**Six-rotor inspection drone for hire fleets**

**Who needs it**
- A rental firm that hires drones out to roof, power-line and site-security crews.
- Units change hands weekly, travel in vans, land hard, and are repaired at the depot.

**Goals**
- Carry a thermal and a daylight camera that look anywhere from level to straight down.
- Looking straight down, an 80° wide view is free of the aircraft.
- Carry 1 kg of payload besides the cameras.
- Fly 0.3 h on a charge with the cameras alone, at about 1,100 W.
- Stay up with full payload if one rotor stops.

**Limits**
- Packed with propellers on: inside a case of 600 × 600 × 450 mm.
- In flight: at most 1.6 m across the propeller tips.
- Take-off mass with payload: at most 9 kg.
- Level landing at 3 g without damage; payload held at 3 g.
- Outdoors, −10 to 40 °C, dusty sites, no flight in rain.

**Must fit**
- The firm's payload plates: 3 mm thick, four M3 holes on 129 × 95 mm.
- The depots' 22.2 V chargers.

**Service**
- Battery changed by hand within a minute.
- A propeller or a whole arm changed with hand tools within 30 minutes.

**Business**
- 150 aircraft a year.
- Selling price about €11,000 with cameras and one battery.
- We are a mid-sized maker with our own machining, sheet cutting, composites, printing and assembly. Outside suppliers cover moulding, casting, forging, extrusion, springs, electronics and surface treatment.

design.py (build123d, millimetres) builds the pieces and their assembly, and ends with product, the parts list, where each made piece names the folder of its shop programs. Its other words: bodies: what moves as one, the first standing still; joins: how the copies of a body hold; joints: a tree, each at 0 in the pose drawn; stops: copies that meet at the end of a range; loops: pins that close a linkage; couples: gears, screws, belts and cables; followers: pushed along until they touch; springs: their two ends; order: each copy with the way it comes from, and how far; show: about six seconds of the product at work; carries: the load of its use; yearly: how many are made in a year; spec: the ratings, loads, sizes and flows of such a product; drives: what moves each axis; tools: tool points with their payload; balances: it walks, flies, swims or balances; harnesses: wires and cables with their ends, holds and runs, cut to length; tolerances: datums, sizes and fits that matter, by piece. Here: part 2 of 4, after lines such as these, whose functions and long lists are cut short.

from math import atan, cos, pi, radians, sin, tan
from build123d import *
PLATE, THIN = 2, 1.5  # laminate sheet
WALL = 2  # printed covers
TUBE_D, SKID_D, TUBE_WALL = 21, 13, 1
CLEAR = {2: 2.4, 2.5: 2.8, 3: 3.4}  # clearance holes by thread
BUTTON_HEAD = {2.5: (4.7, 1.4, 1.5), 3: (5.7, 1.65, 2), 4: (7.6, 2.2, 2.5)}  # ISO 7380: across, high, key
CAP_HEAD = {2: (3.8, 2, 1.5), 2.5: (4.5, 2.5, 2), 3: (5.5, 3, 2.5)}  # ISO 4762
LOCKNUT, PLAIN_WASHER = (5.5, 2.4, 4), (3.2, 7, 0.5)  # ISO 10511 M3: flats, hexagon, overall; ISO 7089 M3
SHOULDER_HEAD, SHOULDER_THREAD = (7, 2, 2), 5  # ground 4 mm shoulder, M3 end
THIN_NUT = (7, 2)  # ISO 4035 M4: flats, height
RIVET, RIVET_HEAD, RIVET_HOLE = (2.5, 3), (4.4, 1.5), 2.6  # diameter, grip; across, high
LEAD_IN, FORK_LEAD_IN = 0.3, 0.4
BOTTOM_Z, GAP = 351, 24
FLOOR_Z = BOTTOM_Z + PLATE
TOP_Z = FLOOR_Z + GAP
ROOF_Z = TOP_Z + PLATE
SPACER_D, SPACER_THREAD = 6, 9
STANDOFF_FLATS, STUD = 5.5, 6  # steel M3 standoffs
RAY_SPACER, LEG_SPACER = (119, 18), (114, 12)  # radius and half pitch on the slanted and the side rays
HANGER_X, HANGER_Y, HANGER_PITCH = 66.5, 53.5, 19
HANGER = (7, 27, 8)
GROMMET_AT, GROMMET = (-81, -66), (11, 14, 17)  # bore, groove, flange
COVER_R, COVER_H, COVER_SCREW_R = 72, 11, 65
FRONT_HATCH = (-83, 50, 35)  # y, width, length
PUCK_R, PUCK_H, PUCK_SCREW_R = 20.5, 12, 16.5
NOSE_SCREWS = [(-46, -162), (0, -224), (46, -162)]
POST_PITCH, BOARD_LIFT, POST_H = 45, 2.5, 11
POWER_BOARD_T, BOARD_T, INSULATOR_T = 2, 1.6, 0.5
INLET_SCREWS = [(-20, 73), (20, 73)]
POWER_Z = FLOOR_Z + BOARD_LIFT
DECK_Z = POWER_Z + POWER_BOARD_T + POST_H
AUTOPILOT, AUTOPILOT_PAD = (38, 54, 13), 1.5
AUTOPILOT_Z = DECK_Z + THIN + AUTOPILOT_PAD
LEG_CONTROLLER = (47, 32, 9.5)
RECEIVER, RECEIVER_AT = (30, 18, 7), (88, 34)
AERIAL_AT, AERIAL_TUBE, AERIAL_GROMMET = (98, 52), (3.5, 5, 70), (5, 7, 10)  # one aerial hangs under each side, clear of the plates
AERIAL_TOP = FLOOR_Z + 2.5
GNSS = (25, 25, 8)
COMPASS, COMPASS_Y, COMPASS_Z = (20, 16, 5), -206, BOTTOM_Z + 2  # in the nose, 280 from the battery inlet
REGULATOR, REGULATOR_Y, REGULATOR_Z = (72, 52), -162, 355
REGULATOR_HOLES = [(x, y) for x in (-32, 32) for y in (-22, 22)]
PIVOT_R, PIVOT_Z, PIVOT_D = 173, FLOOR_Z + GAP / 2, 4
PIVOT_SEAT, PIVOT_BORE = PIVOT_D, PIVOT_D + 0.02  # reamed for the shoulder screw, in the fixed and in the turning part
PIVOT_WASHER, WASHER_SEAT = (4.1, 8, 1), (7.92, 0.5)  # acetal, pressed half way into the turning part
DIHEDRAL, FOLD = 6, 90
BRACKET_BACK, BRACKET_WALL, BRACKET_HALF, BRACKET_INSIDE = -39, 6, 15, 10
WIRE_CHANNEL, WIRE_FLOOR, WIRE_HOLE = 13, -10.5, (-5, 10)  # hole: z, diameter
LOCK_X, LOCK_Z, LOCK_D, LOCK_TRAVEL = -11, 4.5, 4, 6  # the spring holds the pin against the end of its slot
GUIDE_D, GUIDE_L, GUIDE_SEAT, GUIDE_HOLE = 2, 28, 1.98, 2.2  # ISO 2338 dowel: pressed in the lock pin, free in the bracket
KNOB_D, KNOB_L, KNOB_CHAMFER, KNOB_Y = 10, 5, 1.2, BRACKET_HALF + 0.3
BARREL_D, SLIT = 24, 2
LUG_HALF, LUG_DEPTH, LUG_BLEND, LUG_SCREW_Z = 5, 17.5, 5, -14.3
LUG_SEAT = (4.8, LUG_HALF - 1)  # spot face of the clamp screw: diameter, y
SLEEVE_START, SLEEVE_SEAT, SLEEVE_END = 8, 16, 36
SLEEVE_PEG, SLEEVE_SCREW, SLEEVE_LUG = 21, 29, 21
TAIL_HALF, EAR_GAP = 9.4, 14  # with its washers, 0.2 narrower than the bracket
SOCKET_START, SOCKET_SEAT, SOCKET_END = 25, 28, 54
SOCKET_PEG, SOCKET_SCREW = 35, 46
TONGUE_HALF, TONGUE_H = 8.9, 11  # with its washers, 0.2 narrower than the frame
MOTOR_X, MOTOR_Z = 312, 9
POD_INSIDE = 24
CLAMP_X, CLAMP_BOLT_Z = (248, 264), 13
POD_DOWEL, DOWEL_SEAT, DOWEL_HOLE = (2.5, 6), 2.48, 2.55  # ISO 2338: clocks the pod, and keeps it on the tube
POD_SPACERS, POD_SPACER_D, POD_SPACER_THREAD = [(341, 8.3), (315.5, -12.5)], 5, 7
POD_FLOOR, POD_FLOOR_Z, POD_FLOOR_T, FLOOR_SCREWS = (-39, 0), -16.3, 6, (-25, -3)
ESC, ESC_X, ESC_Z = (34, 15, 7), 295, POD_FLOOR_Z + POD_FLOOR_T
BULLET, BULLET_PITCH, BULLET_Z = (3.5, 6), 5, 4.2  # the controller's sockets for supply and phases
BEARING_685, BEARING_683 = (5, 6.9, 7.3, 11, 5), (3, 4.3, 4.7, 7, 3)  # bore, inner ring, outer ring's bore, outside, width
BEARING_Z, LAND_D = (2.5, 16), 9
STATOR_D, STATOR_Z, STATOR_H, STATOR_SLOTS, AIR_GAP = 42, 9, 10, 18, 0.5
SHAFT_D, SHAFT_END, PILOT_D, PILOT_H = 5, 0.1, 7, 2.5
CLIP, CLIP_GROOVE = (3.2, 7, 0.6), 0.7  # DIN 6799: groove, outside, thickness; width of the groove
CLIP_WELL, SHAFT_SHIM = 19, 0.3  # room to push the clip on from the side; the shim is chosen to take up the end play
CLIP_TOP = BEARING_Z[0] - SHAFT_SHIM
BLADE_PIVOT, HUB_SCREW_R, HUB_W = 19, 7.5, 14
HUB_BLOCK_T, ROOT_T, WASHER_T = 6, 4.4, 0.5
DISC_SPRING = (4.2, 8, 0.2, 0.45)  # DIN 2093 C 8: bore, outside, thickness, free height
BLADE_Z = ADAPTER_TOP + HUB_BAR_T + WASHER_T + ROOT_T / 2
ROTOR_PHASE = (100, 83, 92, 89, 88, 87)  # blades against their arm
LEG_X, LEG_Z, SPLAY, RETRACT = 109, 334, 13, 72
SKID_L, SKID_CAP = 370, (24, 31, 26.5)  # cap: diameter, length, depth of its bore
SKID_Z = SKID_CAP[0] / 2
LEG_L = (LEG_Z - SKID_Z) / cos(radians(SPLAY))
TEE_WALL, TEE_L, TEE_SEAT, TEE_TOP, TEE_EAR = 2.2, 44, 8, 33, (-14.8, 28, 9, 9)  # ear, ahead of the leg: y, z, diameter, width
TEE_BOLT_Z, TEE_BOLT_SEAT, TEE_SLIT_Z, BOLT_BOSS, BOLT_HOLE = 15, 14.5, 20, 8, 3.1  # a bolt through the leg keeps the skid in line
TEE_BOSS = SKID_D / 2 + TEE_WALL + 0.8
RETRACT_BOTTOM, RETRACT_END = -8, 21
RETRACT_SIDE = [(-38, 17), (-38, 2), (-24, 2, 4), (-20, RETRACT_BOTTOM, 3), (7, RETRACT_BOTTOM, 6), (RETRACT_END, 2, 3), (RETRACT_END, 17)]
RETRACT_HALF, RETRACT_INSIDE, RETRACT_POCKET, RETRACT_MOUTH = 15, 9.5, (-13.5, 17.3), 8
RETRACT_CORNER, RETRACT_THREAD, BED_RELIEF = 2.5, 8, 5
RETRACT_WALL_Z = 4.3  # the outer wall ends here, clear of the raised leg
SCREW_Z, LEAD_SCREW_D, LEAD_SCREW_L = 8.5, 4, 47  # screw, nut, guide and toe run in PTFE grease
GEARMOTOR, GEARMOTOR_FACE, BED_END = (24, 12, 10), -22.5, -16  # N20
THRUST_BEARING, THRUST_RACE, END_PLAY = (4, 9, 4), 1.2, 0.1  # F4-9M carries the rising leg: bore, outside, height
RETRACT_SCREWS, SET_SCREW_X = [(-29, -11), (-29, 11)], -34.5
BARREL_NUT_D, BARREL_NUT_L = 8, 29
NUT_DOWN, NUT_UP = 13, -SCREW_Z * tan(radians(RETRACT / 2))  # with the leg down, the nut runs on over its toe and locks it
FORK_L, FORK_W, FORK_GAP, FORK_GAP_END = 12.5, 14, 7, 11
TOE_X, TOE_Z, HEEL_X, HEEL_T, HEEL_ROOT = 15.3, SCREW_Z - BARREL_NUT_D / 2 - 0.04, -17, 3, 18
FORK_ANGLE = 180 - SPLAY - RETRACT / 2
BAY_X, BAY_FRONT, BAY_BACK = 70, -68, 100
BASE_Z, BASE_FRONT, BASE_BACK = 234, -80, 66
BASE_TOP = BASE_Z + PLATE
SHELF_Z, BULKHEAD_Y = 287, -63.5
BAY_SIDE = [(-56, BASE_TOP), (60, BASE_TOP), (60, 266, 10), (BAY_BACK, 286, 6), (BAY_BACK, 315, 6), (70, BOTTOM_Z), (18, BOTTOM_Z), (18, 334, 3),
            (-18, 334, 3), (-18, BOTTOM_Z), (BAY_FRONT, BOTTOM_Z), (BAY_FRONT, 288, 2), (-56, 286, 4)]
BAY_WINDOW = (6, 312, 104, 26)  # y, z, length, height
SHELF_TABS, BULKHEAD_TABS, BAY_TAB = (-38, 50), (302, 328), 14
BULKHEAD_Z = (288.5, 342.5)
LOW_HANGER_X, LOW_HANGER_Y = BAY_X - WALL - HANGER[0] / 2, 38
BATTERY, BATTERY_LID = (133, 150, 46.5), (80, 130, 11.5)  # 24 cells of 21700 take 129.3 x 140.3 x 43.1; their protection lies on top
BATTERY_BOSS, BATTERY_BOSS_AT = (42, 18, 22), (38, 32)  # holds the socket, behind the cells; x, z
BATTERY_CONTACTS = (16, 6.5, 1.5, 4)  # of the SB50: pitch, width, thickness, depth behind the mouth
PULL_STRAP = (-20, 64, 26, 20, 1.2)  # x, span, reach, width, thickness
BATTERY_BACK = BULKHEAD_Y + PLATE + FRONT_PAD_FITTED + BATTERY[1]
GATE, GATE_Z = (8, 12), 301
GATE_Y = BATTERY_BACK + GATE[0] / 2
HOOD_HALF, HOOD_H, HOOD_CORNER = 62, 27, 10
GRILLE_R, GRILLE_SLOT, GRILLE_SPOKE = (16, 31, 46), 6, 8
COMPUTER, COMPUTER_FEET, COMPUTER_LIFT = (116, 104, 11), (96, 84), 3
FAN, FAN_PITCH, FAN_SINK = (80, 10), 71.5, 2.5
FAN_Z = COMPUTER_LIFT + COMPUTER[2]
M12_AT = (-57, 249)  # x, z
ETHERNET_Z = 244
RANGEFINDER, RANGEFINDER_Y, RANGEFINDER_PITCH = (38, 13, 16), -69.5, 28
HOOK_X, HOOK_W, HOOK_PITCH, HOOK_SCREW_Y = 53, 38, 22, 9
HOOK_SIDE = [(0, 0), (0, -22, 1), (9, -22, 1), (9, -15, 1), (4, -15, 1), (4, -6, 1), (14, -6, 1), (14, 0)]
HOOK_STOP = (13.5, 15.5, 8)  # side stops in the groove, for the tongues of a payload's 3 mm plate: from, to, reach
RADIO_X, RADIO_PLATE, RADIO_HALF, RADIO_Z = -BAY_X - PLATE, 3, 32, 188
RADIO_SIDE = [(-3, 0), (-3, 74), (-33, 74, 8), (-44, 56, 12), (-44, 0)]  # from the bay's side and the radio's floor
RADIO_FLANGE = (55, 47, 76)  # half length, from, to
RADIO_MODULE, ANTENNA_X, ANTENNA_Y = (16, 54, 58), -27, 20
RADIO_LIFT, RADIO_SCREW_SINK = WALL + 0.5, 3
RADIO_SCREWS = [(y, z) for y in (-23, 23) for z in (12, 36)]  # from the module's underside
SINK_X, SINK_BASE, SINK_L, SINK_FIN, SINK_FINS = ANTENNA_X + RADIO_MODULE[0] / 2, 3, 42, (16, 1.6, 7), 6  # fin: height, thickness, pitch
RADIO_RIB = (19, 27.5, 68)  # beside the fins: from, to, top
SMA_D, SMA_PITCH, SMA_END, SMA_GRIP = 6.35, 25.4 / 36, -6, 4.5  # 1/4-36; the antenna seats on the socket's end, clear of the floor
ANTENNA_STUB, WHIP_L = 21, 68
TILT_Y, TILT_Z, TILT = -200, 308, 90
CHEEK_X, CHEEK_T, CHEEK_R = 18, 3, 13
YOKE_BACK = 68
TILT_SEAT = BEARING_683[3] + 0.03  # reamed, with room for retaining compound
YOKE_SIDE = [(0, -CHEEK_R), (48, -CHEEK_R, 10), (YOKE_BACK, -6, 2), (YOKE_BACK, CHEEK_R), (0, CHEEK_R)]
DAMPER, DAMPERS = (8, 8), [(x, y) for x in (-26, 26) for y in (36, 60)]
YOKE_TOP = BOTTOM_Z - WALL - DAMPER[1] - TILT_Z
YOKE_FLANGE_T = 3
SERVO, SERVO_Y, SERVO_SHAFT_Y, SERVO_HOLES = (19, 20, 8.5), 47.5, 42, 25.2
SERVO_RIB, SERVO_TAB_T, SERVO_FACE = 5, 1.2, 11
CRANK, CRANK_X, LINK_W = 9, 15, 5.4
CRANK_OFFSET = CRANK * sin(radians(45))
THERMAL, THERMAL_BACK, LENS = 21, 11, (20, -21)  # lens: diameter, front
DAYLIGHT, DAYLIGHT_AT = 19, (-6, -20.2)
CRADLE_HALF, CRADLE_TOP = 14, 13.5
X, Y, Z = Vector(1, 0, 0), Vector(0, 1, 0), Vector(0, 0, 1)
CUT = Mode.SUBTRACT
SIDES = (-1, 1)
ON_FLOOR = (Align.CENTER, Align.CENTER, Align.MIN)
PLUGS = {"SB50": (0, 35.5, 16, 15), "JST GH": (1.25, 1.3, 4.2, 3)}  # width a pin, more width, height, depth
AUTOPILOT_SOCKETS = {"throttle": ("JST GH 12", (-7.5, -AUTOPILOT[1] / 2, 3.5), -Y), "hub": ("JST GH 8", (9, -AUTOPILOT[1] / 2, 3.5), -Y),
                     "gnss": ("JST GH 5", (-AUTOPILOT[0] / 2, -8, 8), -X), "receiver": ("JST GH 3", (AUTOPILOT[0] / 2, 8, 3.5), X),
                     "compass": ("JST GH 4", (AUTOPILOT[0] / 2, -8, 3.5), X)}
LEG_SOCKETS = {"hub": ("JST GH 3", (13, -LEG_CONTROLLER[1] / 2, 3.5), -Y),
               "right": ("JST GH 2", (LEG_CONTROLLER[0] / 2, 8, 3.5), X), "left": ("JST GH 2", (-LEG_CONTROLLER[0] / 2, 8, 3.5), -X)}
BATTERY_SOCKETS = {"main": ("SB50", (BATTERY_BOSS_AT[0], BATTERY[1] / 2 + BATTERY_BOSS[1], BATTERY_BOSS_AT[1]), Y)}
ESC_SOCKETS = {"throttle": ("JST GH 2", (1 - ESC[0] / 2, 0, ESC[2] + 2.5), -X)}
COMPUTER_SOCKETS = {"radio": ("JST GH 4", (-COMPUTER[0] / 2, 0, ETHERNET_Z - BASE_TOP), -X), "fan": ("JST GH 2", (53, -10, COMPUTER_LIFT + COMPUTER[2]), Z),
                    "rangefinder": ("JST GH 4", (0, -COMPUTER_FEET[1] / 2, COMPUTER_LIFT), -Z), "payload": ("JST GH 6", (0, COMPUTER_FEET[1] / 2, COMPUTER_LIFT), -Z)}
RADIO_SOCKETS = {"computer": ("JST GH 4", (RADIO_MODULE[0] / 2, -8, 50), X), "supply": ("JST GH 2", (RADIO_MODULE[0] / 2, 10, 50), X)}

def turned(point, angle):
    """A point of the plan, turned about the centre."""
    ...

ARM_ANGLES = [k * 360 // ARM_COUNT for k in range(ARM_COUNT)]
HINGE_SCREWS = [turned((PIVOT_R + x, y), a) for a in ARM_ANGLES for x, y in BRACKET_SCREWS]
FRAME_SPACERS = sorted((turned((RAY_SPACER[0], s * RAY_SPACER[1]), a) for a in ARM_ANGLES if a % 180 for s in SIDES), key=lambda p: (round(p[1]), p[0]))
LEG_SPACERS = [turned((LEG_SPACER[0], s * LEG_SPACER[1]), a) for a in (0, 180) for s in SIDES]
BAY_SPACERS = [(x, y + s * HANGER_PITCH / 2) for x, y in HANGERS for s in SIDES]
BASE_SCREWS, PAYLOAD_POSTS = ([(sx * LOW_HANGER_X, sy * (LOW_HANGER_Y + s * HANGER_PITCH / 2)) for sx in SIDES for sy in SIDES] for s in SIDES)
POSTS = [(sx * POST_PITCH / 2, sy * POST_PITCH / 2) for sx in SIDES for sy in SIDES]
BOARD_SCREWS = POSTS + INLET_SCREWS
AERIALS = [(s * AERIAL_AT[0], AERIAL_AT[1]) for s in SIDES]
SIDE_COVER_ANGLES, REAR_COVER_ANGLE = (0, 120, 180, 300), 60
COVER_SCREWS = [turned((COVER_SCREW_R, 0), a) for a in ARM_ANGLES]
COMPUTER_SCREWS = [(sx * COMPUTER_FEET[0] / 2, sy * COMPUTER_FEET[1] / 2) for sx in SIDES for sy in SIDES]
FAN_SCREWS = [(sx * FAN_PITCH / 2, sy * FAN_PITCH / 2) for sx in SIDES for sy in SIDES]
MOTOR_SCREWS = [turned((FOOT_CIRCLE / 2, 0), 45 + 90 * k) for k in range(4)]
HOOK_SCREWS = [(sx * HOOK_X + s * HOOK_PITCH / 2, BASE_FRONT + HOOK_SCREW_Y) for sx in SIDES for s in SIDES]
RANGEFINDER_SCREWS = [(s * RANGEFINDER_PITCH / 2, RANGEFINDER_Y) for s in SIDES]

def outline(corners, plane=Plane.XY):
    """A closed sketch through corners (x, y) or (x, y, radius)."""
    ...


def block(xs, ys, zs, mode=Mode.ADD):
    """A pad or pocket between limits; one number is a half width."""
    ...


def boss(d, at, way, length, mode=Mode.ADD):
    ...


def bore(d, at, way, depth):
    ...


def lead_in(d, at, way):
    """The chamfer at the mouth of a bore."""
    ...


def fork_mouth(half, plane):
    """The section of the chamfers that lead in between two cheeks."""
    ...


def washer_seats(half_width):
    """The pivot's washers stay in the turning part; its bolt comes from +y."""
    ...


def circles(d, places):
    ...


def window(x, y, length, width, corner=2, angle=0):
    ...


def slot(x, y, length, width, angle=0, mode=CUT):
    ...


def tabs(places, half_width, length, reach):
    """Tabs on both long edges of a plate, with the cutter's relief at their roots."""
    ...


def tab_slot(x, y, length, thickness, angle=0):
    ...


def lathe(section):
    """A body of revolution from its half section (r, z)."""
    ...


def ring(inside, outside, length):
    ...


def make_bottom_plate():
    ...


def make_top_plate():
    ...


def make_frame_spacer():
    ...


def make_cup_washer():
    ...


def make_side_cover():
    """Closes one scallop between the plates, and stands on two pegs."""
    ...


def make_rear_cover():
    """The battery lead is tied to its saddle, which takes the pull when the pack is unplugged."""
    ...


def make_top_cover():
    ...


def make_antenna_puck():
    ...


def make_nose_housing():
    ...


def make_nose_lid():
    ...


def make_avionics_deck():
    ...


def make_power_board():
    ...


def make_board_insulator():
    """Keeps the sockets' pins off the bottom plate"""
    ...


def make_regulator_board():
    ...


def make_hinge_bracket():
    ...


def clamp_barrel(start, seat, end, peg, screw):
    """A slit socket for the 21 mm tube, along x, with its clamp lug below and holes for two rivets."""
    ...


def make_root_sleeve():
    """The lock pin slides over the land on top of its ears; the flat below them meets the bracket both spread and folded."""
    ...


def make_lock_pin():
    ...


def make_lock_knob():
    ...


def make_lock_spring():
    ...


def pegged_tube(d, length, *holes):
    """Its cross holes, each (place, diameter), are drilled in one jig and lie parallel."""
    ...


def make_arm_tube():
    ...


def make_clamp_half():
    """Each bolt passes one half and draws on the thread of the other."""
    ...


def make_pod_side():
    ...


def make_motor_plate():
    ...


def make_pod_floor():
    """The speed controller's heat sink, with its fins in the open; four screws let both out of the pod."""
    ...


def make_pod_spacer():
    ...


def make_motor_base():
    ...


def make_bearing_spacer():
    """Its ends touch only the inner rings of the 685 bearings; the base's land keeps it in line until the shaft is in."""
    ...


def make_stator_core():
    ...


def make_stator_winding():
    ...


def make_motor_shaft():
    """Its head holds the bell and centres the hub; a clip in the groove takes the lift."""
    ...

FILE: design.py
# ======== Legs

def make_retract_frame():
    top, (_, wide, high), (inner, outer) = BOTTOM_Z - LEG_Z, GEARMOTOR, RETRACT_POCKET
    with BuildPart() as part:
        with BuildSketch(Plane.XZ):
            add(outline(RETRACT_SIDE))
            slot((NUT_DOWN + NUT_UP) / 2, SCREW_Z, NUT_DOWN - NUT_UP + BARREL_NUT_D + 0.08, BARREL_NUT_D + 0.08)
            circles(PIVOT_SEAT, [(0, 0)])
        extrude(amount=RETRACT_HALF, both=True)
        with BuildSketch(), Locations(((inner + outer) / 2, 0)):
            RectangleRounded(outer - inner, 2 * RETRACT_INSIDE, RETRACT_CORNER)
        extrude(amount=top, both=True, mode=CUT)
        block((0, RETRACT_END), RETRACT_INSIDE, (-top, RETRACT_WALL_Z), CUT)
        extrude(fork_mouth(RETRACT_INSIDE, Plane((0, 0, RETRACT_BOTTOM), x_dir=Y, z_dir=X)), RETRACT_MOUTH, both=True, mode=CUT)
        lead_in(PIVOT_SEAT, (0, RETRACT_HALF, 0), -Y)
        with BuildSketch(Plane.XY.offset(SCREW_Z - high / 2)):  # the gearmotor's bed, relieved at its corners
            with Locations((BED_END, 0)):
                Rectangle(GEARMOTOR[0], wide + 0.1, align=(Align.MAX, Align.CENTER))
            slot(BED_END - BED_RELIEF / 2, 0, wide + BED_RELIEF, BED_RELIEF, 90, Mode.ADD)
        extrude(amount=top, mode=CUT)
        bore(LEAD_SCREW_D + 0.2, (GEARMOTOR_FACE, 0, SCREW_Z), X, LEAD_SCREW_L)
        bore(3, (SET_SCREW_X, 0, SCREW_Z), Y, RETRACT_HALF)
        for x, y in RETRACT_SCREWS:
            bore(3, (x, y, top), -Z, RETRACT_THREAD)
        for s in SIDES:
            bore(3, (LEG_SPACER[0] - LEG_X, s * LEG_SPACER[1], top), -Z, RETRACT_THREAD)
    return part.part


def make_leg_socket():
    """The barrel nut lifts the leg by its prong. Down, the toe bears under the nut and the heel under the frame, and the screw carries nothing."""
    half = TONGUE_H / 2
    root = [(SOCKET_START + 1, half), (SOCKET_START, half + 2.42), (SOCKET_START, half, 2.4)]
    toe = [(TOE_X, 0.5, 3), (TOE_X, TOE_Z, 0.5), (-NUT_UP, TOE_Z)]
    prong = [(FORK_L, 0), (FORK_L, FORK_W / 2, 1.5), (-2.3, FORK_W / 2, 6)]
    heel = [(-FORK_W / 2, RETRACT_BOTTOM, 2.5), (HEEL_X, RETRACT_BOTTOM), (HEEL_X, RETRACT_BOTTOM - HEEL_T, 2)]
    side = [*root, (FORK_GAP_END, half, 6), *(turned(p, 90 - SPLAY) for p in toe), *(turned(p, FORK_ANGLE) for p in prong),
            *(turned(p, 90 - SPLAY) for p in heel), (HEEL_ROOT, -half, 6), *((x, -z, *r) for x, z, *r in reversed(root))]
    with BuildPart() as part:
        add(clamp_barrel(SOCKET_START, SOCKET_SEAT, SOCKET_END, SOCKET_PEG, SOCKET_SCREW))
        with BuildSketch(Plane.XZ):
            add(outline(side))
            with Locations(Rot(0, 0, FORK_ANGLE)):
                slot(SCREW_Z + FORK_L / 2 - 0.2, 0, FORK_L + BARREL_NUT_D, BARREL_NUT_D + 0.05)
            circles(PIVOT_BORE, [(0, 0)])
        extrude(amount=TONGUE_HALF, both=True)
        block((-BARREL_D, FORK_GAP_END), FORK_GAP / 2, BARREL_D, CUT)
        washer_seats(TONGUE_HALF)
    return part.part


def make_barrel_nut():
    with BuildPart() as part:
        Cylinder(BARREL_NUT_D / 2, BARREL_NUT_L)
        chamfer(part.edges().filter_by(GeomType.CIRCLE), LEAD_IN)
        bore(LEAD_SCREW_D, (-BARREL_NUT_D, 0, 0), X, 2 * BARREL_NUT_D)
    return part.part


def make_leg_tube():
    return pegged_tube(TUBE_D, LEG_L - TEE_SEAT - SOCKET_SEAT, (SOCKET_PEG - SOCKET_SEAT, RIVET_HOLE), (LEG_L - TEE_BOLT_Z - SOCKET_SEAT, BOLT_HOLE))


def make_skid_tube():
    return pegged_tube(SKID_D, SKID_L, (SKID_L / 2, BOLT_HOLE))


def make_tee():
    socket, barrel = TUBE_D / 2 + TEE_WALL, SKID_D / 2 + TEE_WALL
    ear_y, ear_z, ear_d, ear_w = TEE_EAR
    with BuildPart() as part:
        add(lathe([(0, 0), (barrel - 0.5, 0), (socket, TEE_SEAT), (socket, TEE_TOP), (0, TEE_TOP)]))
        boss(2 * barrel, (0, -TEE_L / 2, 0), Y, TEE_L)
        boss(ear_d, (-ear_w / 2, ear_y, ear_z), X, ear_w + 2.5)
        for centre, out, seat in ((Vector(), X, TEE_BOSS), (TEE_BOLT_Z * Z, Y, TEE_BOLT_SEAT)):  # the bolts through skid and leg
            boss(BOLT_BOSS, centre - seat * out, out, 2 * seat)
            bore(BOLT_HOLE + 0.1, centre - seat * out, out, 2 * seat)
            for s in SIDES:
                bore(BOLT_BOSS + 1, centre + s * seat * out, s * out, WALL)
        bore(TUBE_D + 0.25, (0, 0, TEE_SEAT), Z, TEE_TOP)
        bore(SKID_D + 0.3, (0, -TEE_L / 2, 0), Y, TEE_L)
        block(SLIT / 2, (-TUBE_D, 0), (TEE_SLIT_Z, TEE_TOP), CUT)
        bore(CLEAR[3], (-ear_w, ear_y, ear_z), X, 2 * ear_w)
        bore(PLAIN_WASHER[1] + 0.4, (-ear_w / 2, ear_y, ear_z), -X, socket)
        with BuildSketch(Plane.YZ.offset(ear_w / 2)), Locations((ear_y, ear_z)):  # the nut's pocket
            RegularPolygon(LOCKNUT[0] / 2 + 0.1, 6, major_radius=False)
        extrude(amount=socket, mode=CUT)
    return part.part


def make_skid_cap():
    (d, length, depth), grip = SKID_CAP, SKID_D / 2 - 0.15
    return lathe([(grip, 0), (d / 2, 0, 4), (d / 2, length, 6), (0, length), (0, depth), (grip, depth)])


# ======== Battery bay, computer and radio

def make_hanger():
    with BuildPart() as part:
        Box(*HANGER)
        with GridLocations(0, HANGER_PITCH, 1, 2):
            Hole(1.5)
        bore(3, (-HANGER[0], 0, 0), X, 2 * HANGER[0])
    return part.part


def make_bay_side():
    with BuildPart() as part:
        with BuildSketch():
            add(outline(BAY_SIDE))
            window(*BAY_WINDOW, 8)
            circles(CLEAR[3], [(s * HANGER_Y, BOTTOM_Z - HANGER[2] / 2) for s in SIDES])
            circles(CLEAR[3], [(s * LOW_HANGER_Y, BASE_TOP + HANGER[2] / 2) for s in SIDES])
            circles(CLEAR[3], [(GATE_Y, GATE_Z)])
            window(0, ETHERNET_Z, 14, 10)
            for y in SHELF_TABS:
                tab_slot(y, SHELF_Z + PLATE / 2, BAY_TAB, PLATE)
            for z in BULKHEAD_TABS:
                tab_slot(BULKHEAD_Y + PLATE / 2, z, BAY_TAB, PLATE, 90)
        extrude(amount=PLATE)
    return part.part


def make_bulkhead():
    low, high = BULKHEAD_Z
    with BuildPart() as part:
        with BuildSketch():
            with Locations(((low + high) / 2, 0)):
                Rectangle(high - low, 2 * BAY_X)
            tabs(BULKHEAD_TABS, BAY_X, BAY_TAB, PLATE)
        extrude(amount=PLATE)
    return part.part


def make_battery_tray():
    with BuildPart() as part:
        with BuildSketch():
            with Locations((BATTERY_BACK - BATTERY[1] / 2, 0)):
                Rectangle(BATTERY[1], 2 * BAY_X)
                with GridLocations(60, 60, 2, 2):
                    RectangleRounded(46, 46, 8, mode=CUT)
            tabs(SHELF_TABS, BAY_X, BAY_TAB, PLATE)
        extrude(amount=PLATE)
    return part.part


def make_battery_gate():
    with BuildPart() as part:
        Box(2 * BAY_X, *GATE)
        fillet(part.edges().filter_by(Axis.X), 1.5)
        for s in SIDES:
            bore(4, (s * BAY_X, 0, 0), -s * X, 7)
    return part.part


def make_base_plate():
    half = BAY_X + PLATE
    with BuildPart() as part:
        with BuildSketch():
            add(outline([(-half, BASE_FRONT, 2), (half, BASE_FRONT, 2), (half, BASE_BACK, 6), (-half, BASE_BACK, 6)]))
            circles(CLEAR[3], BASE_SCREWS + PAYLOAD_POSTS + COMPUTER_SCREWS + HOOK_SCREWS + RANGEFINDER_SCREWS)
            for s in SIDES:  # the plugs of rangefinder and payload
                window(0, s * COMPUTER_FEET[1] / 2, 14, 12)
            with GridLocations(11, 0, 8, 1):  # the fan's outlet
                SlotOverall(56, 6, rotation=90, mode=CUT)
        extrude(amount=PLATE)
    return part.part


def make_computer_hood():
    with BuildPart() as part:
        with BuildSketch():
            RectangleRounded(2 * BAY_X, 2 * HOOD_HALF, HOOD_CORNER)
        extrude(amount=HOOD_H)
        fillet(part.edges().group_by(Axis.Z)[-1], 1.5)
        with BuildSketch():
            RectangleRounded(2 * (BAY_X - WALL), 2 * (HOOD_HALF - WALL), HOOD_CORNER - WALL)
        extrude(amount=HOOD_H - WALL, mode=CUT)
        with BuildSketch(Plane.XY.offset(HOOD_H)):
            for r in reversed(GRILLE_R):
                Circle(r + GRILLE_SLOT / 2)
                Circle(r - GRILLE_SLOT / 2, mode=CUT)
            for angle in (0, 90):
                Rectangle(2 * BAY_X, GRILLE_SPOKE, rotation=angle, mode=CUT)
            with PolarLocations(0, 4):
                add(outline([(52, 52, 1), (30, 52, 1), (52, 30, 1)]))
        extrude(amount=-WALL, mode=CUT)
        x, z = M12_AT
        with BuildSketch(Plane.XZ):  # the hood drops over the computer's sockets
            slot(x, 0, 2 * (z - BASE_TOP) + 12.6, 12.6, 90, Mode.ADD)
        extrude(amount=HOOD_HALF, mode=CUT)
        block((-BAY_X, 0), 7, (0, ETHERNET_Z + 5 - BASE_TOP), CUT)
        for s in SIDES:
            bore(CLEAR[3], (-BAY_X, s * LOW_HANGER_Y, HANGER[2] / 2), X, 2 * BAY_X)
    return part.part


def make_payload_hook():
    start, end, reach = HOOK_STOP
    with BuildPart() as part:
        extrude(outline(HOOK_SIDE, Plane.YZ), HOOK_W / 2, both=True)
        for s in SIDES:
            block((s * start, s * end), (0, reach), (HOOK_SIDE[3][1], 0))
            bore(4, (s * HOOK_PITCH / 2, HOOK_SCREW_Y, 0), -Z, 6)
    return part.part


def make_radio_bracket():
    half, low, high = RADIO_FLANGE
    top, outer = RADIO_SIDE[1][1], RADIO_SIDE[-1][0]
    (rib_from, rib_to, rib_top), seat, sink_top = RADIO_RIB, SINK_X + SINK_BASE, RADIO_LIFT + SINK_L
    plate = [(RADIO_HALF, 0), (RADIO_HALF, low), (half, low, 3), (half, high, 3), (RADIO_HALF, high), (RADIO_HALF - 2, top)]
    with BuildPart() as part:
        with BuildSketch(Plane.YZ):
            add(outline(plate + [(-y, *rest) for y, *rest in reversed(plate)]))
            circles(CLEAR[3], [(s * LOW_HANGER_Y, BASE_TOP + HANGER[2] / 2 - RADIO_Z) for s in SIDES])
            window(0, ETHERNET_Z - RADIO_Z, 14, 10)
            for s in SIDES:
                slot(s * (half - 8), high - 10, 10, 4, 90)
        extrude(amount=-RADIO_PLATE)
        inside = RADIO_HALF - WALL
        block((outer + WALL + 0.3, 0), inside - 0.3, (0, WALL))
        for s in SIDES:
            block((-1.5, 0), (s * (half - 10), s * (half - 6)), (high - 10, high), CUT)  # way for a cable tie
            rib = outline([(0, 0), (0, rib_top), (-RADIO_PLATE, rib_top), (seat, sink_top), (seat, 0)], Plane.XZ.offset(-s * rib_from))
            extrude(rib, rib_to - rib_from, dir=s * Y)
            block((-12, 0), (s * rib_to, s * inside), (0, 9))
            bore(1.8, (-8, s * inside, 5), -s * Y, 7)
            bore(SMA_D + 1, (ANTENNA_X, s * ANTENNA_Y, 0), Z, WALL)
        block((seat, 0), rib_from, (0, sink_top + 1), CUT)  # the fins stand in the open air under the bay
        for y, z in RADIO_SCREWS:
            bore(4, (seat, y, RADIO_LIFT + z), X, 6)
    return part.part


def make_radio_heat_sink():
    """Lies on the radio's back with thermal paste"""
    high, thick, pitch = SINK_FIN
    with BuildPart() as part:
        block((0, SINK_BASE), RADIO_MODULE[1] / 2, (0, SINK_L))
        with GridLocations(0, pitch, 1, SINK_FINS):
            block((SINK_BASE, SINK_BASE + high), thick / 2, (0, SINK_L))
        fillet(part.edges().filter_by(Axis.Z), 0.5)
        for y, z in RADIO_SCREWS:
            bore(CLEAR[3], (0, y, z), X, SINK_BASE)
    return part.part


def make_radio_cover():
    (back, _), (_, top), (knee_x, _, knee_r), (outer, waist, waist_r), _ = RADIO_SIDE
    with BuildPart() as part:
        extrude(outline(RADIO_SIDE, Plane.XZ), RADIO_HALF, both=True)
        fillet([e for e in part.edges() if abs(e.center().Y) > RADIO_HALF - 1 and e.center().Z > 1 and e.center().X < back - 1], 3)
        room = [(back, 0), (back, top - WALL), (knee_x + 1, top - WALL, knee_r - WALL), (outer + WALL, waist - 0.5, waist_r - WALL), (outer + WALL, 0)]
        extrude(outline(room, Plane.XZ), RADIO_HALF - WALL, both=True, mode=CUT)
        block((back - 8, back), (4, 14), (top - WALL, top), CUT)  # the supply lead
        bore(2.6, (-8, -RADIO_HALF, 5), Y, 2 * RADIO_HALF)
        with BuildSketch(Plane.XZ.offset(-RADIO_HALF)):  # vents at the rear
            with Locations((ANTENNA_X + 2, 38)), GridLocations(0, 7, 1, 5):
                SlotOverall(20, 2.5)
        extrude(amount=WALL, mode=CUT)
    return part.part


# ======== Camera head

def make_camera_yoke():
    outer, under = CHEEK_X + CHEEK_T, YOKE_TOP - YOKE_FLANGE_T
    holes = [SERVO_Y + s * SERVO_HOLES / 2 for s in SIDES]
    with BuildPart() as part:
        with BuildSketch(Plane.YZ):
            add(outline(YOKE_SIDE))
            Circle(CHEEK_R)
            circles(TILT_SEAT, [(0, 0)])
        extrude(amount=outer, both=True)
        block(CHEEK_X, (-CHEEK_R, YOKE_BACK - CHEEK_T), CHEEK_R, CUT)
        post = [(YOKE_BACK, CHEEK_R - 4), (YOKE_BACK, under), (YOKE_BACK - 18, under), (YOKE_BACK - 7, CHEEK_R + 5), (YOKE_BACK - CHEEK_T, CHEEK_R - 4)]
        extrude(outline(post, Plane.YZ), 10, both=True)
        (left, front), (right, back) = DAMPERS[0], DAMPERS[-1]
        flange = [(left - 5, front - 5, 5), (right + 5, front - 5, 5), (right + 5, YOKE_BACK, 5), (left - 5, YOKE_BACK, 5)]
        extrude(outline(flange, Plane.XY.offset(under)), YOKE_FLANGE_T, dir=Z)
        for x, y in DAMPERS:
            bore(CLEAR[3], (x, y, under), Z, YOKE_FLANGE_T)
        block((0, SERVO_RIB), (holes[0] - 3, YOKE_BACK - 1), (-5, 9))  # the servo's rib
        block((0, SERVO_RIB), (SERVO_Y - SERVO[1] / 2 - 0.2, SERVO_Y + SERVO[1] / 2 + 0.2), (-5, SERVO[2] / 2 + 0.2), CUT)
        for y in holes:
            bore(1.8, (0, y, 0), X, SERVO_RIB)
            bore(5, (CHEEK_X, y, 0), X, CHEEK_T)  # way for the driver
    return part.part


def make_camera_cradle():
    inside, (ear_y, ear_z) = THERMAL / 2 + 0.2, DAYLIGHT_AT
    with BuildPart() as part:
        with BuildSketch(Plane.YZ):
            with Locations((-3, 0)):
                Circle(CHEEK_R)
            add(outline([(-10, -8), (THERMAL_BACK + WALL, -8, 2), (THERMAL_BACK + WALL, CRADLE_TOP, 1), (-10, CRADLE_TOP)]))
            slot(ear_y, ear_z + 6, 22, 10, 90, Mode.ADD)
        extrude(amount=CRADLE_HALF, both=True)
        block(inside, (-THERMAL, THERMAL_BACK), inside, CUT)
        block(inside, (-THERMAL, -10), (0, CRADLE_TOP), CUT)
        block(DAYLIGHT / 2 + 0.1, THERMAL, (-2 * THERMAL, -inside), CUT)
        for s in SIDES:
            boss(7, (s * CRADLE_HALF, 0, 0), s * X, CHEEK_X - 0.5 - CRADLE_HALF)
            bore(4, (s * CHEEK_X, 0, 0), -s * X, 5.5)
            bore(CLEAR[2], (s * 8, THERMAL_BACK, -4), Y, WALL)
        bore(CLEAR[2], (-CRADLE_HALF, ear_y, ear_z), X, 2 * CRADLE_HALF)
        boss(6, (CRADLE_HALF, CRANK_OFFSET, CRANK_OFFSET), X, CRANK_X - CRADLE_HALF)
        bore(3, (inside, CRANK_OFFSET, CRANK_OFFSET), X, CRANK_X)
        block((3, 10), (THERMAL_BACK, THERMAL), (0, 7), CUT)  # the thermal core's lead
    return part.part


def make_tilt_link():
    with BuildPart() as part:
        with BuildSketch():
            SlotCenterToCenter(SERVO_SHAFT_Y, LINK_W)
            circles(3.1, [(s * SERVO_SHAFT_Y / 2, 0) for s in SIDES])
        extrude(amount=THIN)
    return part.part


# ======== Bought parts

def socket_screw(d, length, head, key, top):
    with BuildPart() as part:
        add(lathe([(0, -length), (0.38 * d, -length), (d / 2, 0.12 * d - length), (d / 2, 0), *head, (0, top)]))
        with BuildSketch(Plane.XY.offset(top)):
            RegularPolygon(key / 2, 6, major_radius=False)
        extrude(amount=-key / 2, mode=CUT)
    return part.part


def make_button_screw(d, length):
    across, high, key = BUTTON_HEAD[d]
    return socket_screw(d, length, [(across / 2, 0), (across / 2, 0.15 * high), (0.42 * across, 0.55 * high), (0.22 * across, high)], key, high)


def make_cap_screw(d, length):
    across, high, key = CAP_HEAD[d]
    return socket_screw(d, length, [(across / 2, 0), (across / 2, high)], key, high)


def make_set_screw():
    return socket_screw(3, 8, [], 1.5, 0)


def make_shoulder_screw(length):
    (across, high, key), r = SHOULDER_HEAD, PIVOT_D / 2 - 0.01
    return socket_screw(3, SHOULDER_THREAD, [(r - 0.2, 0), (r, 0.2), (r, length), (across / 2, length), (across / 2, length + high, 0.8)], key, length + high)


def make_rivet():
    (d, grip), (across, high) = RIVET, RIVET_HEAD
    dome = [(d / 2, 0), (across / 2, 0), (0.41 * across, 0.45 * high), (0.23 * across, 0.85 * high), (0, high)]
    return lathe([(r, -grip - z) for r, z in reversed(dome)] + dome)


def make_link_screw():
    return socket_screw(2, 3, [(1.5, 0), (1.5, THIN + 0.3), (2.4, THIN + 0.3), (2.4, THIN + 1.2)], 1.3, THIN + 1.2)


def make_thumb_screw():
    return lathe([(0, -6), (1.5, -6), (1.5, 0), (3, 0), (3, 5), (6, 5), (6, 7.5), (0, 7.5)])


def make_tapping_screw():
    with BuildPart() as part:
        add(lathe([(0, -6.5), (0.2, -6.5), (1.1, -4.7), (1.1, 0), (2.1, 0), (2.1, 1), (1.4, 1.8), (0, 1.8)]))
        block(1.1, 0.25, (0.9, 2), CUT)
        block(0.25, 1.1, (0.9, 2), CUT)
    return part.part


def make_locknut():
    flats, hexagon, overall = LOCKNUT
    with BuildPart() as part:
        with BuildSketch():
            RegularPolygon(flats / 2, 6, major_radius=False)
        extrude(amount=hexagon)
        Cylinder(0.45 * flats, overall, align=ON_FLOOR)
        Hole(1.5)
    return part.part


def make_standoff(length, tapped):
    with BuildPart() as part:
        with BuildSketch():
            RegularPolygon(STANDOFF_FLATS / 2, 6, major_radius=False)
        extrude(amount=length)
        boss(3, (0, 0, 0), -Z, STUD)
        chamfer(part.edges().sort_by(Axis.Z)[0], 0.4)
        bore(3, (0, 0, length), -Z, tapped)
    return part.part


def make_thin_nut():
    flats, high = THIN_NUT
    with BuildPart() as part:
        with BuildSketch():
            RegularPolygon(flats / 2, 6, major_radius=False)
        extrude(amount=high)
        Hole(LEAD_SCREW_D / 2)
    return part.part


def make_insert(d, length):
    return lathe([(d / 2, 0), (d / 2, -length), (d / 2 + 0.5, -length), (d / 2 + 0.5, 0)])


def make_press_nut():
    return lathe([(1.5, -0.9), (2.1, -0.9), (2.1, 0), (3.15, 0), (3.15, 1.5), (1.5, 1.5)])


def make_disc_spring_pair():
    """Drawn at its free height."""
    inside, outside, thick, high = DISC_SPRING
    upper = [(outside / 2, high - thick), (outside / 2, high), (inside / 2, thick)]
    return lathe([*[(r, -z) for r, z in reversed(upper)], (inside / 2 + 0.1, 0), *upper])


def make_dowel(d, length):
    with BuildPart() as part:
        Cylinder(d / 2, length, align=ON_FLOOR)
        chamfer(part.edges().filter_by(GeomType.CIRCLE), d / 10)
    return part.part


def make_shaft_clip():
    with BuildPart() as part:
        add(ring(*CLIP))
        block((0, CLIP[1]), 0.4 * CLIP[0], CLIP[2], CUT)
    return part.part


def make_inner_ring(bearing):
    return ring(bearing[0], bearing[1], bearing[4])


def make_outer_ring(bearing):
    return ring(*bearing[2:])


def make_grommet(size):
    hole, groove, flange = (d / 2 for d in size)
    return lathe([(hole, -1.5), (flange, -1.5, 1), (flange, 0), (groove, 0), (groove, PLATE), (flange, PLATE), (flange, PLATE + 1.5, 1), (hole, PLATE + 1.5)])


def make_hinge_grommet():
    r = WIRE_HOLE[1] / 2
    return lathe([(r - 1, -1), (r + 1, -1), (r + 1, 0), (r, 0), (r, BRACKET_WALL), (r - 1, BRACKET_WALL)])


def pin_row(out):
    return X if abs(out.Z) else Z.cross(out)


def socket_mouths(sockets):
    for plug, mouth, out in sockets.values():
        family = next(name for name in PLUGS if plug.startswith(name))
        pitch, more, high, deep = PLUGS[family]
        with Locations(Plane(mouth, x_dir=pin_row(out), z_dir=out)):
            Box(pitch * int(plug[len(family):] or 0) + more + 0.2, high + 0.2, 2 * deep, mode=CUT)


def cased_unit(size, sockets=None, corner=2):
    with BuildPart() as part:
        Box(*size, align=ON_FLOOR)
        fillet(part.edges().filter_by(Axis.Z), corner)
        chamfer(part.edges().group_by(Axis.Z)[-1], 0.5)
        socket_mouths(sockets or {})
    return part.part


def make_foam_pad(size):
    with BuildPart() as part:
        Box(*size, align=ON_FLOOR)
    return part.part

def make_battery():
    (wide, deep, high), (x, z), (strap_x, span, reach, width, thick) = BATTERY_BOSS, BATTERY_BOSS_AT, PULL_STRAP
    (pitch, blade_w, blade_t, set_back), back = BATTERY_CONTACTS, BATTERY[1] / 2
    with BuildPart() as part:
        Box(*BATTERY, align=ON_FLOOR)
        fillet(part.edges(), 2.5)
        with BuildSketch(Plane.XY.offset(BATTERY[2])):
            RectangleRounded(*BATTERY_LID[:2], 14)
        extrude(amount=BATTERY_LID[2], taper=45)
        with Locations((x, back, z)):
            block(wide / 2, (0, deep), high / 2)
        socket_mouths(BATTERY_SOCKETS)
        with Locations((x, back, z)), GridLocations(pitch, 0, 2, 1):
            block(blade_w / 2, (0, deep - set_back), (-blade_t, 0))
        with BuildSketch(Plane.XY.offset(z)), Locations((strap_x, back)):
            RectangleRounded(span, 2 * reach, 14)
            RectangleRounded(span - 2 * thick, 2 * (reach - thick), 14 - thick, mode=CUT)
        extrude(amount=width / 2, both=True)
    return part.part


def make_speed_controller():
    with BuildPart() as part:
        add(cased_unit(ESC, corner=0.6))
        with Locations(ESC_SOCKETS["throttle"][1]):
            block((0, 5), 3, (-2.5, 2.8))
        socket_mouths(ESC_SOCKETS)
        for s, count in zip(SIDES, (2, 3)):
            with GridLocations(0, BULLET_PITCH, 1, count):
                bore(BULLET[0], (s * ESC[0] / 2, 0, BULLET_Z), -s * X, BULLET[1])
    return part.part


def make_gearmotor():
    length, wide, high = GEARMOTOR
    with BuildPart() as part:
        boss(wide, (0, 0, 0), -X, length)
        block((-length, 0), wide / 2, high / 2, Mode.INTERSECT)
        block((-9, 0), wide / 2, high / 2)
    return part.part


def make_lead_screw():
    with BuildPart() as part:
        boss(LEAD_SCREW_D, (0, 0, 0), X, LEAD_SCREW_L)
        chamfer(part.edges().sort_by(Axis.X)[-1], 0.4)
    return part.part


def make_computer():
    (wide, long, high), (x, z) = COMPUTER, M12_AT
    with BuildPart() as part:
        block(wide / 2, long / 2, (COMPUTER_LIFT, COMPUTER_LIFT + high))
        with Locations((0, 0, COMPUTER_LIFT + high)), GridLocations(6, 0, 14, 1):  # the heat sink's fins
            Box(4, long, 12, mode=CUT)
        for fx, fy in COMPUTER_SCREWS:
            boss(6, (fx, fy, 0), Z, COMPUTER_LIFT)
            bore(3, (fx, fy, 0), Z, 6)
        for fx, fy in FAN_SCREWS:
            boss(7, (fx, fy, FAN_Z), -Z, 7)
            bore(3, (fx, fy, FAN_Z), -Z, 6)
        block((x - 6, x + 7), (-long / 2 - 4, -long / 2), (COMPUTER_LIFT, z - BASE_TOP + 7))
        boss(12, (x, -long / 2, z - BASE_TOP), -Y, HOOD_HALF + 6 - long / 2)  # M12 socket
        socket_mouths(COMPUTER_SOCKETS)
    return part.part


def make_m12_plug():
    with BuildPart() as part:
        boss(15, (0, -0.5, 0), -Y, 7)
        boss(13, (0, -7.5, 0), -Y, 9)
        chamfer(part.edges().sort_by(Axis.Y)[0], 1.5)
        boss(7, (0, -11.5, 0), Z, 13)
        bore(12, (0, 0, 0), -Y, 6)
        bore(5, (0, -15.5, 0), -Y, 1)
    return part.part


def make_fan():
    size, high = FAN
    with BuildPart() as part:
        with BuildSketch():
            RectangleRounded(size, size, 5)
            Circle(size / 2 - 2, mode=CUT)
            Circle(15)
        extrude(amount=high)
        block(size / 2, 1.5, (0, 1.5))
        block(1.5, size / 2, (0, 1.5))
        with Locations((0, 0, high / 2 + 1)), PolarLocations(25, 9):
            Box(23, 10, 0.8, rotation=(30, 0, 0))
        with Locations(*[(x, y, high) for x, y in FAN_SCREWS]):
            CounterBoreHole(CLEAR[3] / 2, 3.1, FAN_SINK)
    return part.part


def make_rangefinder():
    with BuildPart() as part:
        add(cased_unit(RANGEFINDER))
        for s in SIDES:
            bore(3, (s * RANGEFINDER_PITCH / 2, 0, 0), Z, 5)
            bore(10, (s * 7, 0, RANGEFINDER[2]), -Z, 1)
    return part.part


def make_radio_module():
    with BuildPart() as part:
        add(cased_unit(RADIO_MODULE, RADIO_SOCKETS))
        for s in SIDES:
            boss(SMA_D, (0, s * ANTENNA_Y, 0), -Z, RADIO_LIFT - SMA_END)
        for y, z in RADIO_SCREWS:
            bore(CLEAR[3], (-RADIO_MODULE[0] / 2, y, z), X, RADIO_MODULE[0])
            bore(6.2, (-RADIO_MODULE[0] / 2, y, z), X, RADIO_SCREW_SINK)
    return part.part


def make_front_antenna():
    """Rigid, so that it cannot be swung into the cameras' view."""
    top, tip = SMA_END + SMA_GRIP, -ANTENNA_STUB - WHIP_L
    return lathe([(SMA_D / 2, top), (4.2, top), (4.2, -8), (3.6, -9), (3.2, -ANTENNA_STUB), (3, tip, 2), (0, tip), (0, SMA_END), (SMA_D / 2, SMA_END)])


def make_antenna_stub():
    top = SMA_END + SMA_GRIP
    with BuildPart() as part:
        add(lathe([(SMA_D / 2, top), (4.2, top), (4.2, -8), (3.6, -9), (3.6, 2 - ANTENNA_STUB), (0, 2 - ANTENNA_STUB), (0, SMA_END), (SMA_D / 2, SMA_END)]))
        with Locations((0, 0, -ANTENNA_STUB)):
            Sphere(3.8, mode=CUT)
    return part.part


def make_antenna_whip():
    with BuildPart() as part:
        Sphere(3.8)
        add(lathe([(0, 0), (3.2, 0), (3, -WHIP_L, 2), (0, -WHIP_L)]))
    return part.part


def make_damper():
    d, high = DAMPER
    with BuildPart() as part:
        add(lathe([(0, 0), (d / 2, 0), (d / 2, 2), (d / 2 - 1, high / 2), (d / 2, high - 2), (d / 2, high), (0, high)]))
        bore(3, (0, 0, 0), Z, 3.6)
        bore(3, (0, 0, high), -Z, 3.6)
    return part.part


def make_servo_case():
    deep, long, high = SERVO
    with BuildPart() as part:
        with Locations((0, SERVO_Y, 0)):
            block((SERVO_FACE - deep, SERVO_FACE), long / 2, high / 2)
            block((SERVO_RIB, SERVO_RIB + SERVO_TAB_T), long / 2 + 5, high / 2)
        for s in SIDES:
            bore(CLEAR[2], (SERVO_RIB, SERVO_Y + s * SERVO_HOLES / 2, 0), X, SERVO_TAB_T)
        bore(4.05, (SERVO_FACE, SERVO_SHAFT_Y, 0), -X, 5)
    return part.part


def make_servo_horn():
    with BuildPart() as part:
        with BuildSketch(Plane.YZ.offset(CRANK_X)):
            slot(CRANK_OFFSET / 2, CRANK_OFFSET / 2, CRANK + LINK_W, LINK_W, 45, Mode.ADD)
            circles(2, [(CRANK_OFFSET, CRANK_OFFSET)])
        extrude(amount=-3)
        boss(4, (SERVO_FACE - 5, 0, 0), X, CRANK_X - SERVO_FACE + 2)
    return part.part


def make_thermal_camera():
    d, front = LENS
    with BuildPart() as part:
        block(THERMAL / 2, (-8, THERMAL_BACK), THERMAL / 2)
        boss(d, (0, 0, 0), -Y, -front)
        bore(d - 4, (0, front, 0), Y, 2)
        for s in SIDES:
            bore(2, (s * 8, THERMAL_BACK, -4), -Y, 5)
    return part.part


def make_thermal_lens():
    r = LENS[0] / 2 - 2
    with BuildPart() as part:
        with BuildSketch(Plane.XZ):
            with BuildLine():
                Polyline((0, 2.4), (0, 0), (r, 0), (r, 0.6))
                TangentArc((0, 2.4), (r, 0.6), tangent=(1, 0))
            make_face()
        revolve(axis=Axis.Z)
    return part.part


def make_daylight_camera():
    with BuildPart() as part:
        block(DAYLIGHT / 2, (-7, 7), DAYLIGHT / 2)
        fillet(part.edges().filter_by(Axis.Y), 2)
        for s in SIDES:
            bore(2, (s * DAYLIGHT / 2, 0, 0), -s * X, 4.5)
    return part.part


def make_daylight_lens():
    return lathe([(0, 0), (5, 0), (5, 3), (6, 3), (6, 8), (4, 8), (3.5, 7), (0, 7.5)])


# ======== Where the pieces stand

def facing(at, way):
    """A place whose z axis points along way."""
    return Plane(at, z_dir=way).location


def heads_up(points, z):
    return [Pos(x, y, z) for x, y in points]


def heads_down(points, z):
    return [Pos(x, y, z) * Rot(180, 0, 0) for x, y in points]


def across(x, y, z, side):
    """A place whose z axis points to +y or -y, with its x axis kept."""
    return Pos(x, y, z) * Rot(-90 * side, 0, 0)


HINGES = [Rot(0, 0, a) * Pos(PIVOT_R, 0, PIVOT_Z) for a in ARM_ANGLES]
ARMS = [hinge * Rot(0, -DIHEDRAL, 0) for hinge in HINGES]
MOTORS = [arm * Pos(MOTOR_X, 0, MOTOR_Z) for arm in ARMS]
CONTROLLERS = [arm * Pos(ESC_X, 0, ESC_Z) for arm in ARMS]
ROTORS = [motor * Rot(0, 0, phase) for motor, phase in zip(MOTORS, ROTOR_PHASE)]
BLADES = [[rotor * Rot(0, 0, a) * Pos(BLADE_PIVOT, 0, BLADE_Z) for a in (0, 180)] for rotor in ROTORS]
RETRACTS = [Rot(0, 0, a) * Pos(LEG_X, 0, LEG_Z) for a in (0, 180)]
LEGS = [retract * Rot(0, 90 - SPLAY, 0) for retract in RETRACTS]
SKID_X = LEG_X + LEG_L * sin(radians(SPLAY))
TEES = [Pos(s * SKID_X, 0, SKID_Z) * Rot(0, -s * SPLAY, 0) for s in (1, -1)]
HEAD = Pos(0, TILT_Y, TILT_Z)
RADIO = Pos(RADIO_X, 0, RADIO_Z)
RADIO_MODULE_PLACE, COMPUTER_PLACE = RADIO * Pos(ANTENNA_X, 0, RADIO_LIFT), Pos(0, 0, BASE_TOP)
AUTOPILOT_PLACE, LEG_CONTROLLER_PLACE = Pos(0, 0, AUTOPILOT_Z), Pos(0, FRONT_HATCH[0], DECK_Z + THIN)
BATTERY_PLACE = Pos(0, BATTERY_BACK - BATTERY[1] / 2, SHELF_Z + PLATE)
ANTENNAS = [RADIO * Pos(ANTENNA_X, s * ANTENNA_Y, 0) for s in SIDES]
POD_OUTSIDE = POD_INSIDE / 2 + THIN
CAP_Y = SKID_L / 2 - SKID_CAP[2]


def copies(piece, places):
    return [place * piece for place in places]


if __name__ == "__main__":
    rivet, m25x6 = make_rivet(), make_button_screw(2.5, 6)
    m3x5, m3x6, m3x8, m3x10, m3x12, m3x14, m3x20 = (make_button_screw(3, length) for length in (5, 6, 8, 10, 12, 14, 20))
    pivot_screw, clamp_screw, tapping = make_shoulder_screw(2 * BRACKET_HALF), make_cap_screw(2.5, 8), make_tapping_screw()
    nut3, insert, shim, pivot_washer = make_locknut(), make_insert(3, 4), ring(4.1, 8, WASHER_T), ring(*PIVOT_WASHER)
    thrust_bore, thrust_d, thrust_h = THRUST_BEARING

    assembly = Compound(children=[
        Pos(0, 0, BOTTOM_Z) * make_bottom_plate(),  # Bottom plate-1
        Pos(0, 0, TOP_Z) * make_top_plate(),  # Top plate-1
        *copies(make_frame_spacer(), heads_up(FRAME_SPACERS, FLOOR_Z)),  # Frame spacer
        *copies(make_standoff(GAP, SPACER_THREAD), heads_up(LEG_SPACERS + BAY_SPACERS, FLOOR_Z)),  # Stud spacer
        *copies(m3x8, heads_down(FRAME_SPACERS[2:], BOTTOM_Z)),  # Lower spacer screw
        *copies(m3x8, heads_up(FRAME_SPACERS[2:] + LEG_SPACERS, ROOF_Z)),  # Upper spacer screw
        *copies(make_cup_washer(), heads_up(BAY_SPACERS, ROOF_Z)),  # Cup washer
        *copies(m3x8, heads_up(BAY_SPACERS, ROOF_Z + 1)),  # Cup washer screw
        *copies(make_side_cover(), [Pos(0, 0, FLOOR_Z) * Rot(0, 0, a) for a in SIDE_COVER_ANGLES]),  # Side cover
        Pos(0, 0, FLOOR_Z) * Rot(0, 0, REAR_COVER_ANGLE) * make_rear_cover(),  # Rear cover-1
        Pos(*GROMMET_AT, BOTTOM_Z) * make_grommet(GROMMET),  # Grommet-1
        Pos(0, 0, ROOF_Z) * make_top_cover(),  # Top cover-1
        *copies(make_press_nut(), heads_down(COVER_SCREWS, TOP_Z)),  # Press nut
        *copies(m3x14, heads_up(COVER_SCREWS, ROOF_Z + COVER_H - 1.5)),  # Top cover screw
        Pos(0, 0, ROOF_Z + COVER_H) * make_antenna_puck(),  # Antenna puck-1
        Pos(0, 0, ROOF_Z + COVER_H) * cased_unit(GNSS),  # GNSS module-1
        *copies(tapping, heads_down([(s * PUCK_SCREW_R, 0) for s in SIDES], ROOF_Z + COVER_H - WALL)),  # Puck screw
        Pos(0, 0, BOTTOM_Z) * make_nose_housing(),  # Nose housing-1
        Pos(0, 0, ROOF_Z) * make_nose_lid(),  # Nose lid-1
        *copies(m3x10, heads_down(FRAME_SPACERS[:2], BOTTOM_Z - WALL) + heads_up(FRAME_SPACERS[:2], ROOF_Z + THIN)),  # Nose screw
        *copies(insert, heads_up(NOSE_SCREWS, ROOF_Z)),  # Nose insert
        *copies(m3x6, heads_up(NOSE_SCREWS, ROOF_Z + THIN)),  # Lid screw

        Pos(0, 0, FLOOR_Z) * make_board_insulator(),  # Board insulator-1
        *copies(ring(3.2, 6, BOARD_LIFT), heads_up(BOARD_SCREWS, FLOOR_Z)),  # Board spacer
        Pos(0, 0, POWER_Z) * make_power_board(),  # Power board-1
        *copies(ring(3, 6, POST_H), heads_up(POSTS, DECK_Z - POST_H)),  # Deck post
        *copies(m3x12, heads_down(BOARD_SCREWS, BOTTOM_Z)),  # Post screw
        *copies(nut3, heads_up(INLET_SCREWS, POWER_Z + POWER_BOARD_T)),  # Inlet nut
        Pos(0, 0, DECK_Z) * make_avionics_deck(),  # Avionics deck-1
        *copies(m3x6, heads_up(POSTS, DECK_Z + THIN)),  # Deck screw
        Pos(0, 0, DECK_Z + THIN) * cased_unit((AUTOPILOT[0] - 4, AUTOPILOT[1] - 4, AUTOPILOT_PAD)),  # Damping pad-1
        AUTOPILOT_PLACE * cased_unit(AUTOPILOT, AUTOPILOT_SOCKETS),  # Flight controller-1
        LEG_CONTROLLER_PLACE * cased_unit(LEG_CONTROLLER, LEG_SOCKETS),  # Leg controller-1
        Pos(*RECEIVER_AT, FLOOR_Z) * cased_unit(RECEIVER),  # Receiver-1
        *copies(make_grommet(AERIAL_GROMMET), heads_up(AERIALS, BOTTOM_Z)),  # Aerial grommet
        *copies(ring(*AERIAL_TUBE), heads_down(AERIALS, AERIAL_TOP)),  # Aerial tube
        Pos(0, COMPASS_Y, COMPASS_Z) * cased_unit(COMPASS),  # Compass-1
        Pos(0, REGULATOR_Y, REGULATOR_Z) * make_regulator_board(),  # Regulator board-1
        *copies(tapping, heads_up([(x, REGULATOR_Y + y) for x, y in REGULATOR_HOLES], REGULATOR_Z + BOARD_T)),  # Regulator screw

        *copies(make_hinge_bracket(), HINGES),  # Hinge bracket
        *copies(make_hinge_grommet(), [h * facing((BRACKET_BACK, 0, WIRE_HOLE[0]), X) for h in HINGES]),  # Hinge grommet
        *copies(m25x6, heads_down(HINGE_SCREWS, BOTTOM_Z)),  # Lower hinge screw
        *copies(m25x6, heads_up(HINGE_SCREWS, ROOF_Z)),  # Upper hinge screw
        *copies(make_lock_pin(), [h * across(LOCK_X, 0, LOCK_Z, 1) for h in HINGES]),  # Lock pin
        *copies(make_lock_knob(), [h * across(LOCK_X, s * KNOB_Y, LOCK_Z, s) for h in HINGES for s in SIDES]),  # Lock knob
        *copies(make_lock_spring(), [h * facing((LOCK_X - LOCK_D / 2, 0, LOCK_Z), -X) for h in HINGES]),  # Lock spring
        *copies(make_dowel(GUIDE_D, GUIDE_L), [h * facing((LOCK_X + LOCK_D / 2 - 0.3, 0, LOCK_Z), -X) for h in HINGES]),  # Guide pin
        *copies(pivot_screw, [h * across(0, -BRACKET_HALF, 0, 1) for h in HINGES]),  # Arm pivot bolt
        *copies(nut3, [h * across(0, -BRACKET_HALF, 0, -1) for h in HINGES]),  # Arm pivot nut
        *copies(pivot_washer, [a * across(0, s * (TAIL_HALF - WASHER_SEAT[1]), 0, s) for a in ARMS for s in SIDES]),  # Arm pivot washer
        *copies(make_root_sleeve(), ARMS),  # Root sleeve
        *copies(clamp_screw, [a * across(SLEEVE_SCREW, LUG_SEAT[1], LUG_SCREW_Z, 1) for a in ARMS]),  # Sleeve clamp screw
        *copies(rivet, [a * across(SLEEVE_PEG, s * BARREL_D / 2, 0, s) for a in ARMS for s in SIDES]),  # Sleeve rivet
        *copies(make_arm_tube(), [a * Pos(SLEEVE_SEAT, 0, 0) for a in ARMS]),  # Arm tube

        *copies(make_clamp_half(), [a * Pos(x, 0, 0) * Rot(roll, 90, 0) for a in ARMS for roll in (180, 0) for x in CLAMP_X]),  # Clamp half
        *copies(make_dowel(*POD_DOWEL), [a * across(CLAMP_X[1], s * POD_INSIDE / 2, 0, -s) for a in ARMS for s in SIDES]),  # Pod dowel
        *copies(make_pod_side(), [a * across(0, y, 0, -1) for a in ARMS for y in (-POD_INSIDE / 2, POD_OUTSIDE)]),  # Pod side
        *copies(make_button_screw(2.5, 20), [a * across(x, s * POD_OUTSIDE, s * CLAMP_BOLT_Z, s) for a in ARMS for s in SIDES for x in CLAMP_X]),  # Pod bolt
        *copies(m25x6, [a * across(x, s * POD_OUTSIDE, -s * CLAMP_BOLT_Z, s) for a in ARMS for s in SIDES for x in CLAMP_X]),  # Pod side screw
        *copies(make_pod_spacer(), [a * across(x, -POD_INSIDE / 2, z, 1) for a in ARMS for x, z in POD_SPACERS]),  # Pod spacer
        *copies(m25x6, [a * across(x, s * POD_OUTSIDE, z, s) for a in ARMS for s in SIDES for x, z in POD_SPACERS]),  # Pod screw
        *copies(make_motor_plate(), [m * Pos(0, 0, -PLATE) for m in MOTORS]),  # Motor plate
        *copies(make_pod_floor(), [a * Pos(MOTOR_X, 0, POD_FLOOR_Z) for a in ARMS]),  # Pod floor
        *copies(m25x6, [a * across(MOTOR_X + x, s * POD_OUTSIDE, POD_FLOOR_Z + POD_FLOOR_T / 2, s) for a in ARMS for s in SIDES for x in FLOOR_SCREWS]),  # Floor screw
        *copies(make_speed_controller(), CONTROLLERS),  # Speed controller

        *copies(make_motor_base(), MOTORS),  # Motor base
        *copies(m3x6, [m * place for m in MOTORS for place in heads_down(MOTOR_SCREWS, -PLATE)]),  # Motor screw
        *copies(make_stator_core(), [m * Pos(0, 0, STATOR_Z) for m in MOTORS]),  # Stator core
        *copies(make_stator_winding(), [m * Pos(0, 0, STATOR_Z) for m in MOTORS]),  # Stator winding
        *copies(make_outer_ring(BEARING_685), [m * Pos(0, 0, z) for m in MOTORS for z in BEARING_Z]),  # Motor bearing outer ring
        *copies(make_inner_ring(BEARING_685), [m * Pos(0, 0, z) for m in MOTORS for z in BEARING_Z]),  # Motor bearing inner ring
        *copies(make_bearing_spacer(), [r * Pos(0, 0, BEARING_Z[0] + BEARING_685[4]) for r in ROTORS]),  # Bearing spacer
        *copies(make_motor_shaft(), ROTORS),  # Motor shaft
        *copies(ring(SHAFT_D + 0.1, 7, SHAFT_SHIM), [r * Pos(0, 0, CLIP_TOP) for r in ROTORS]),  # Shaft shim
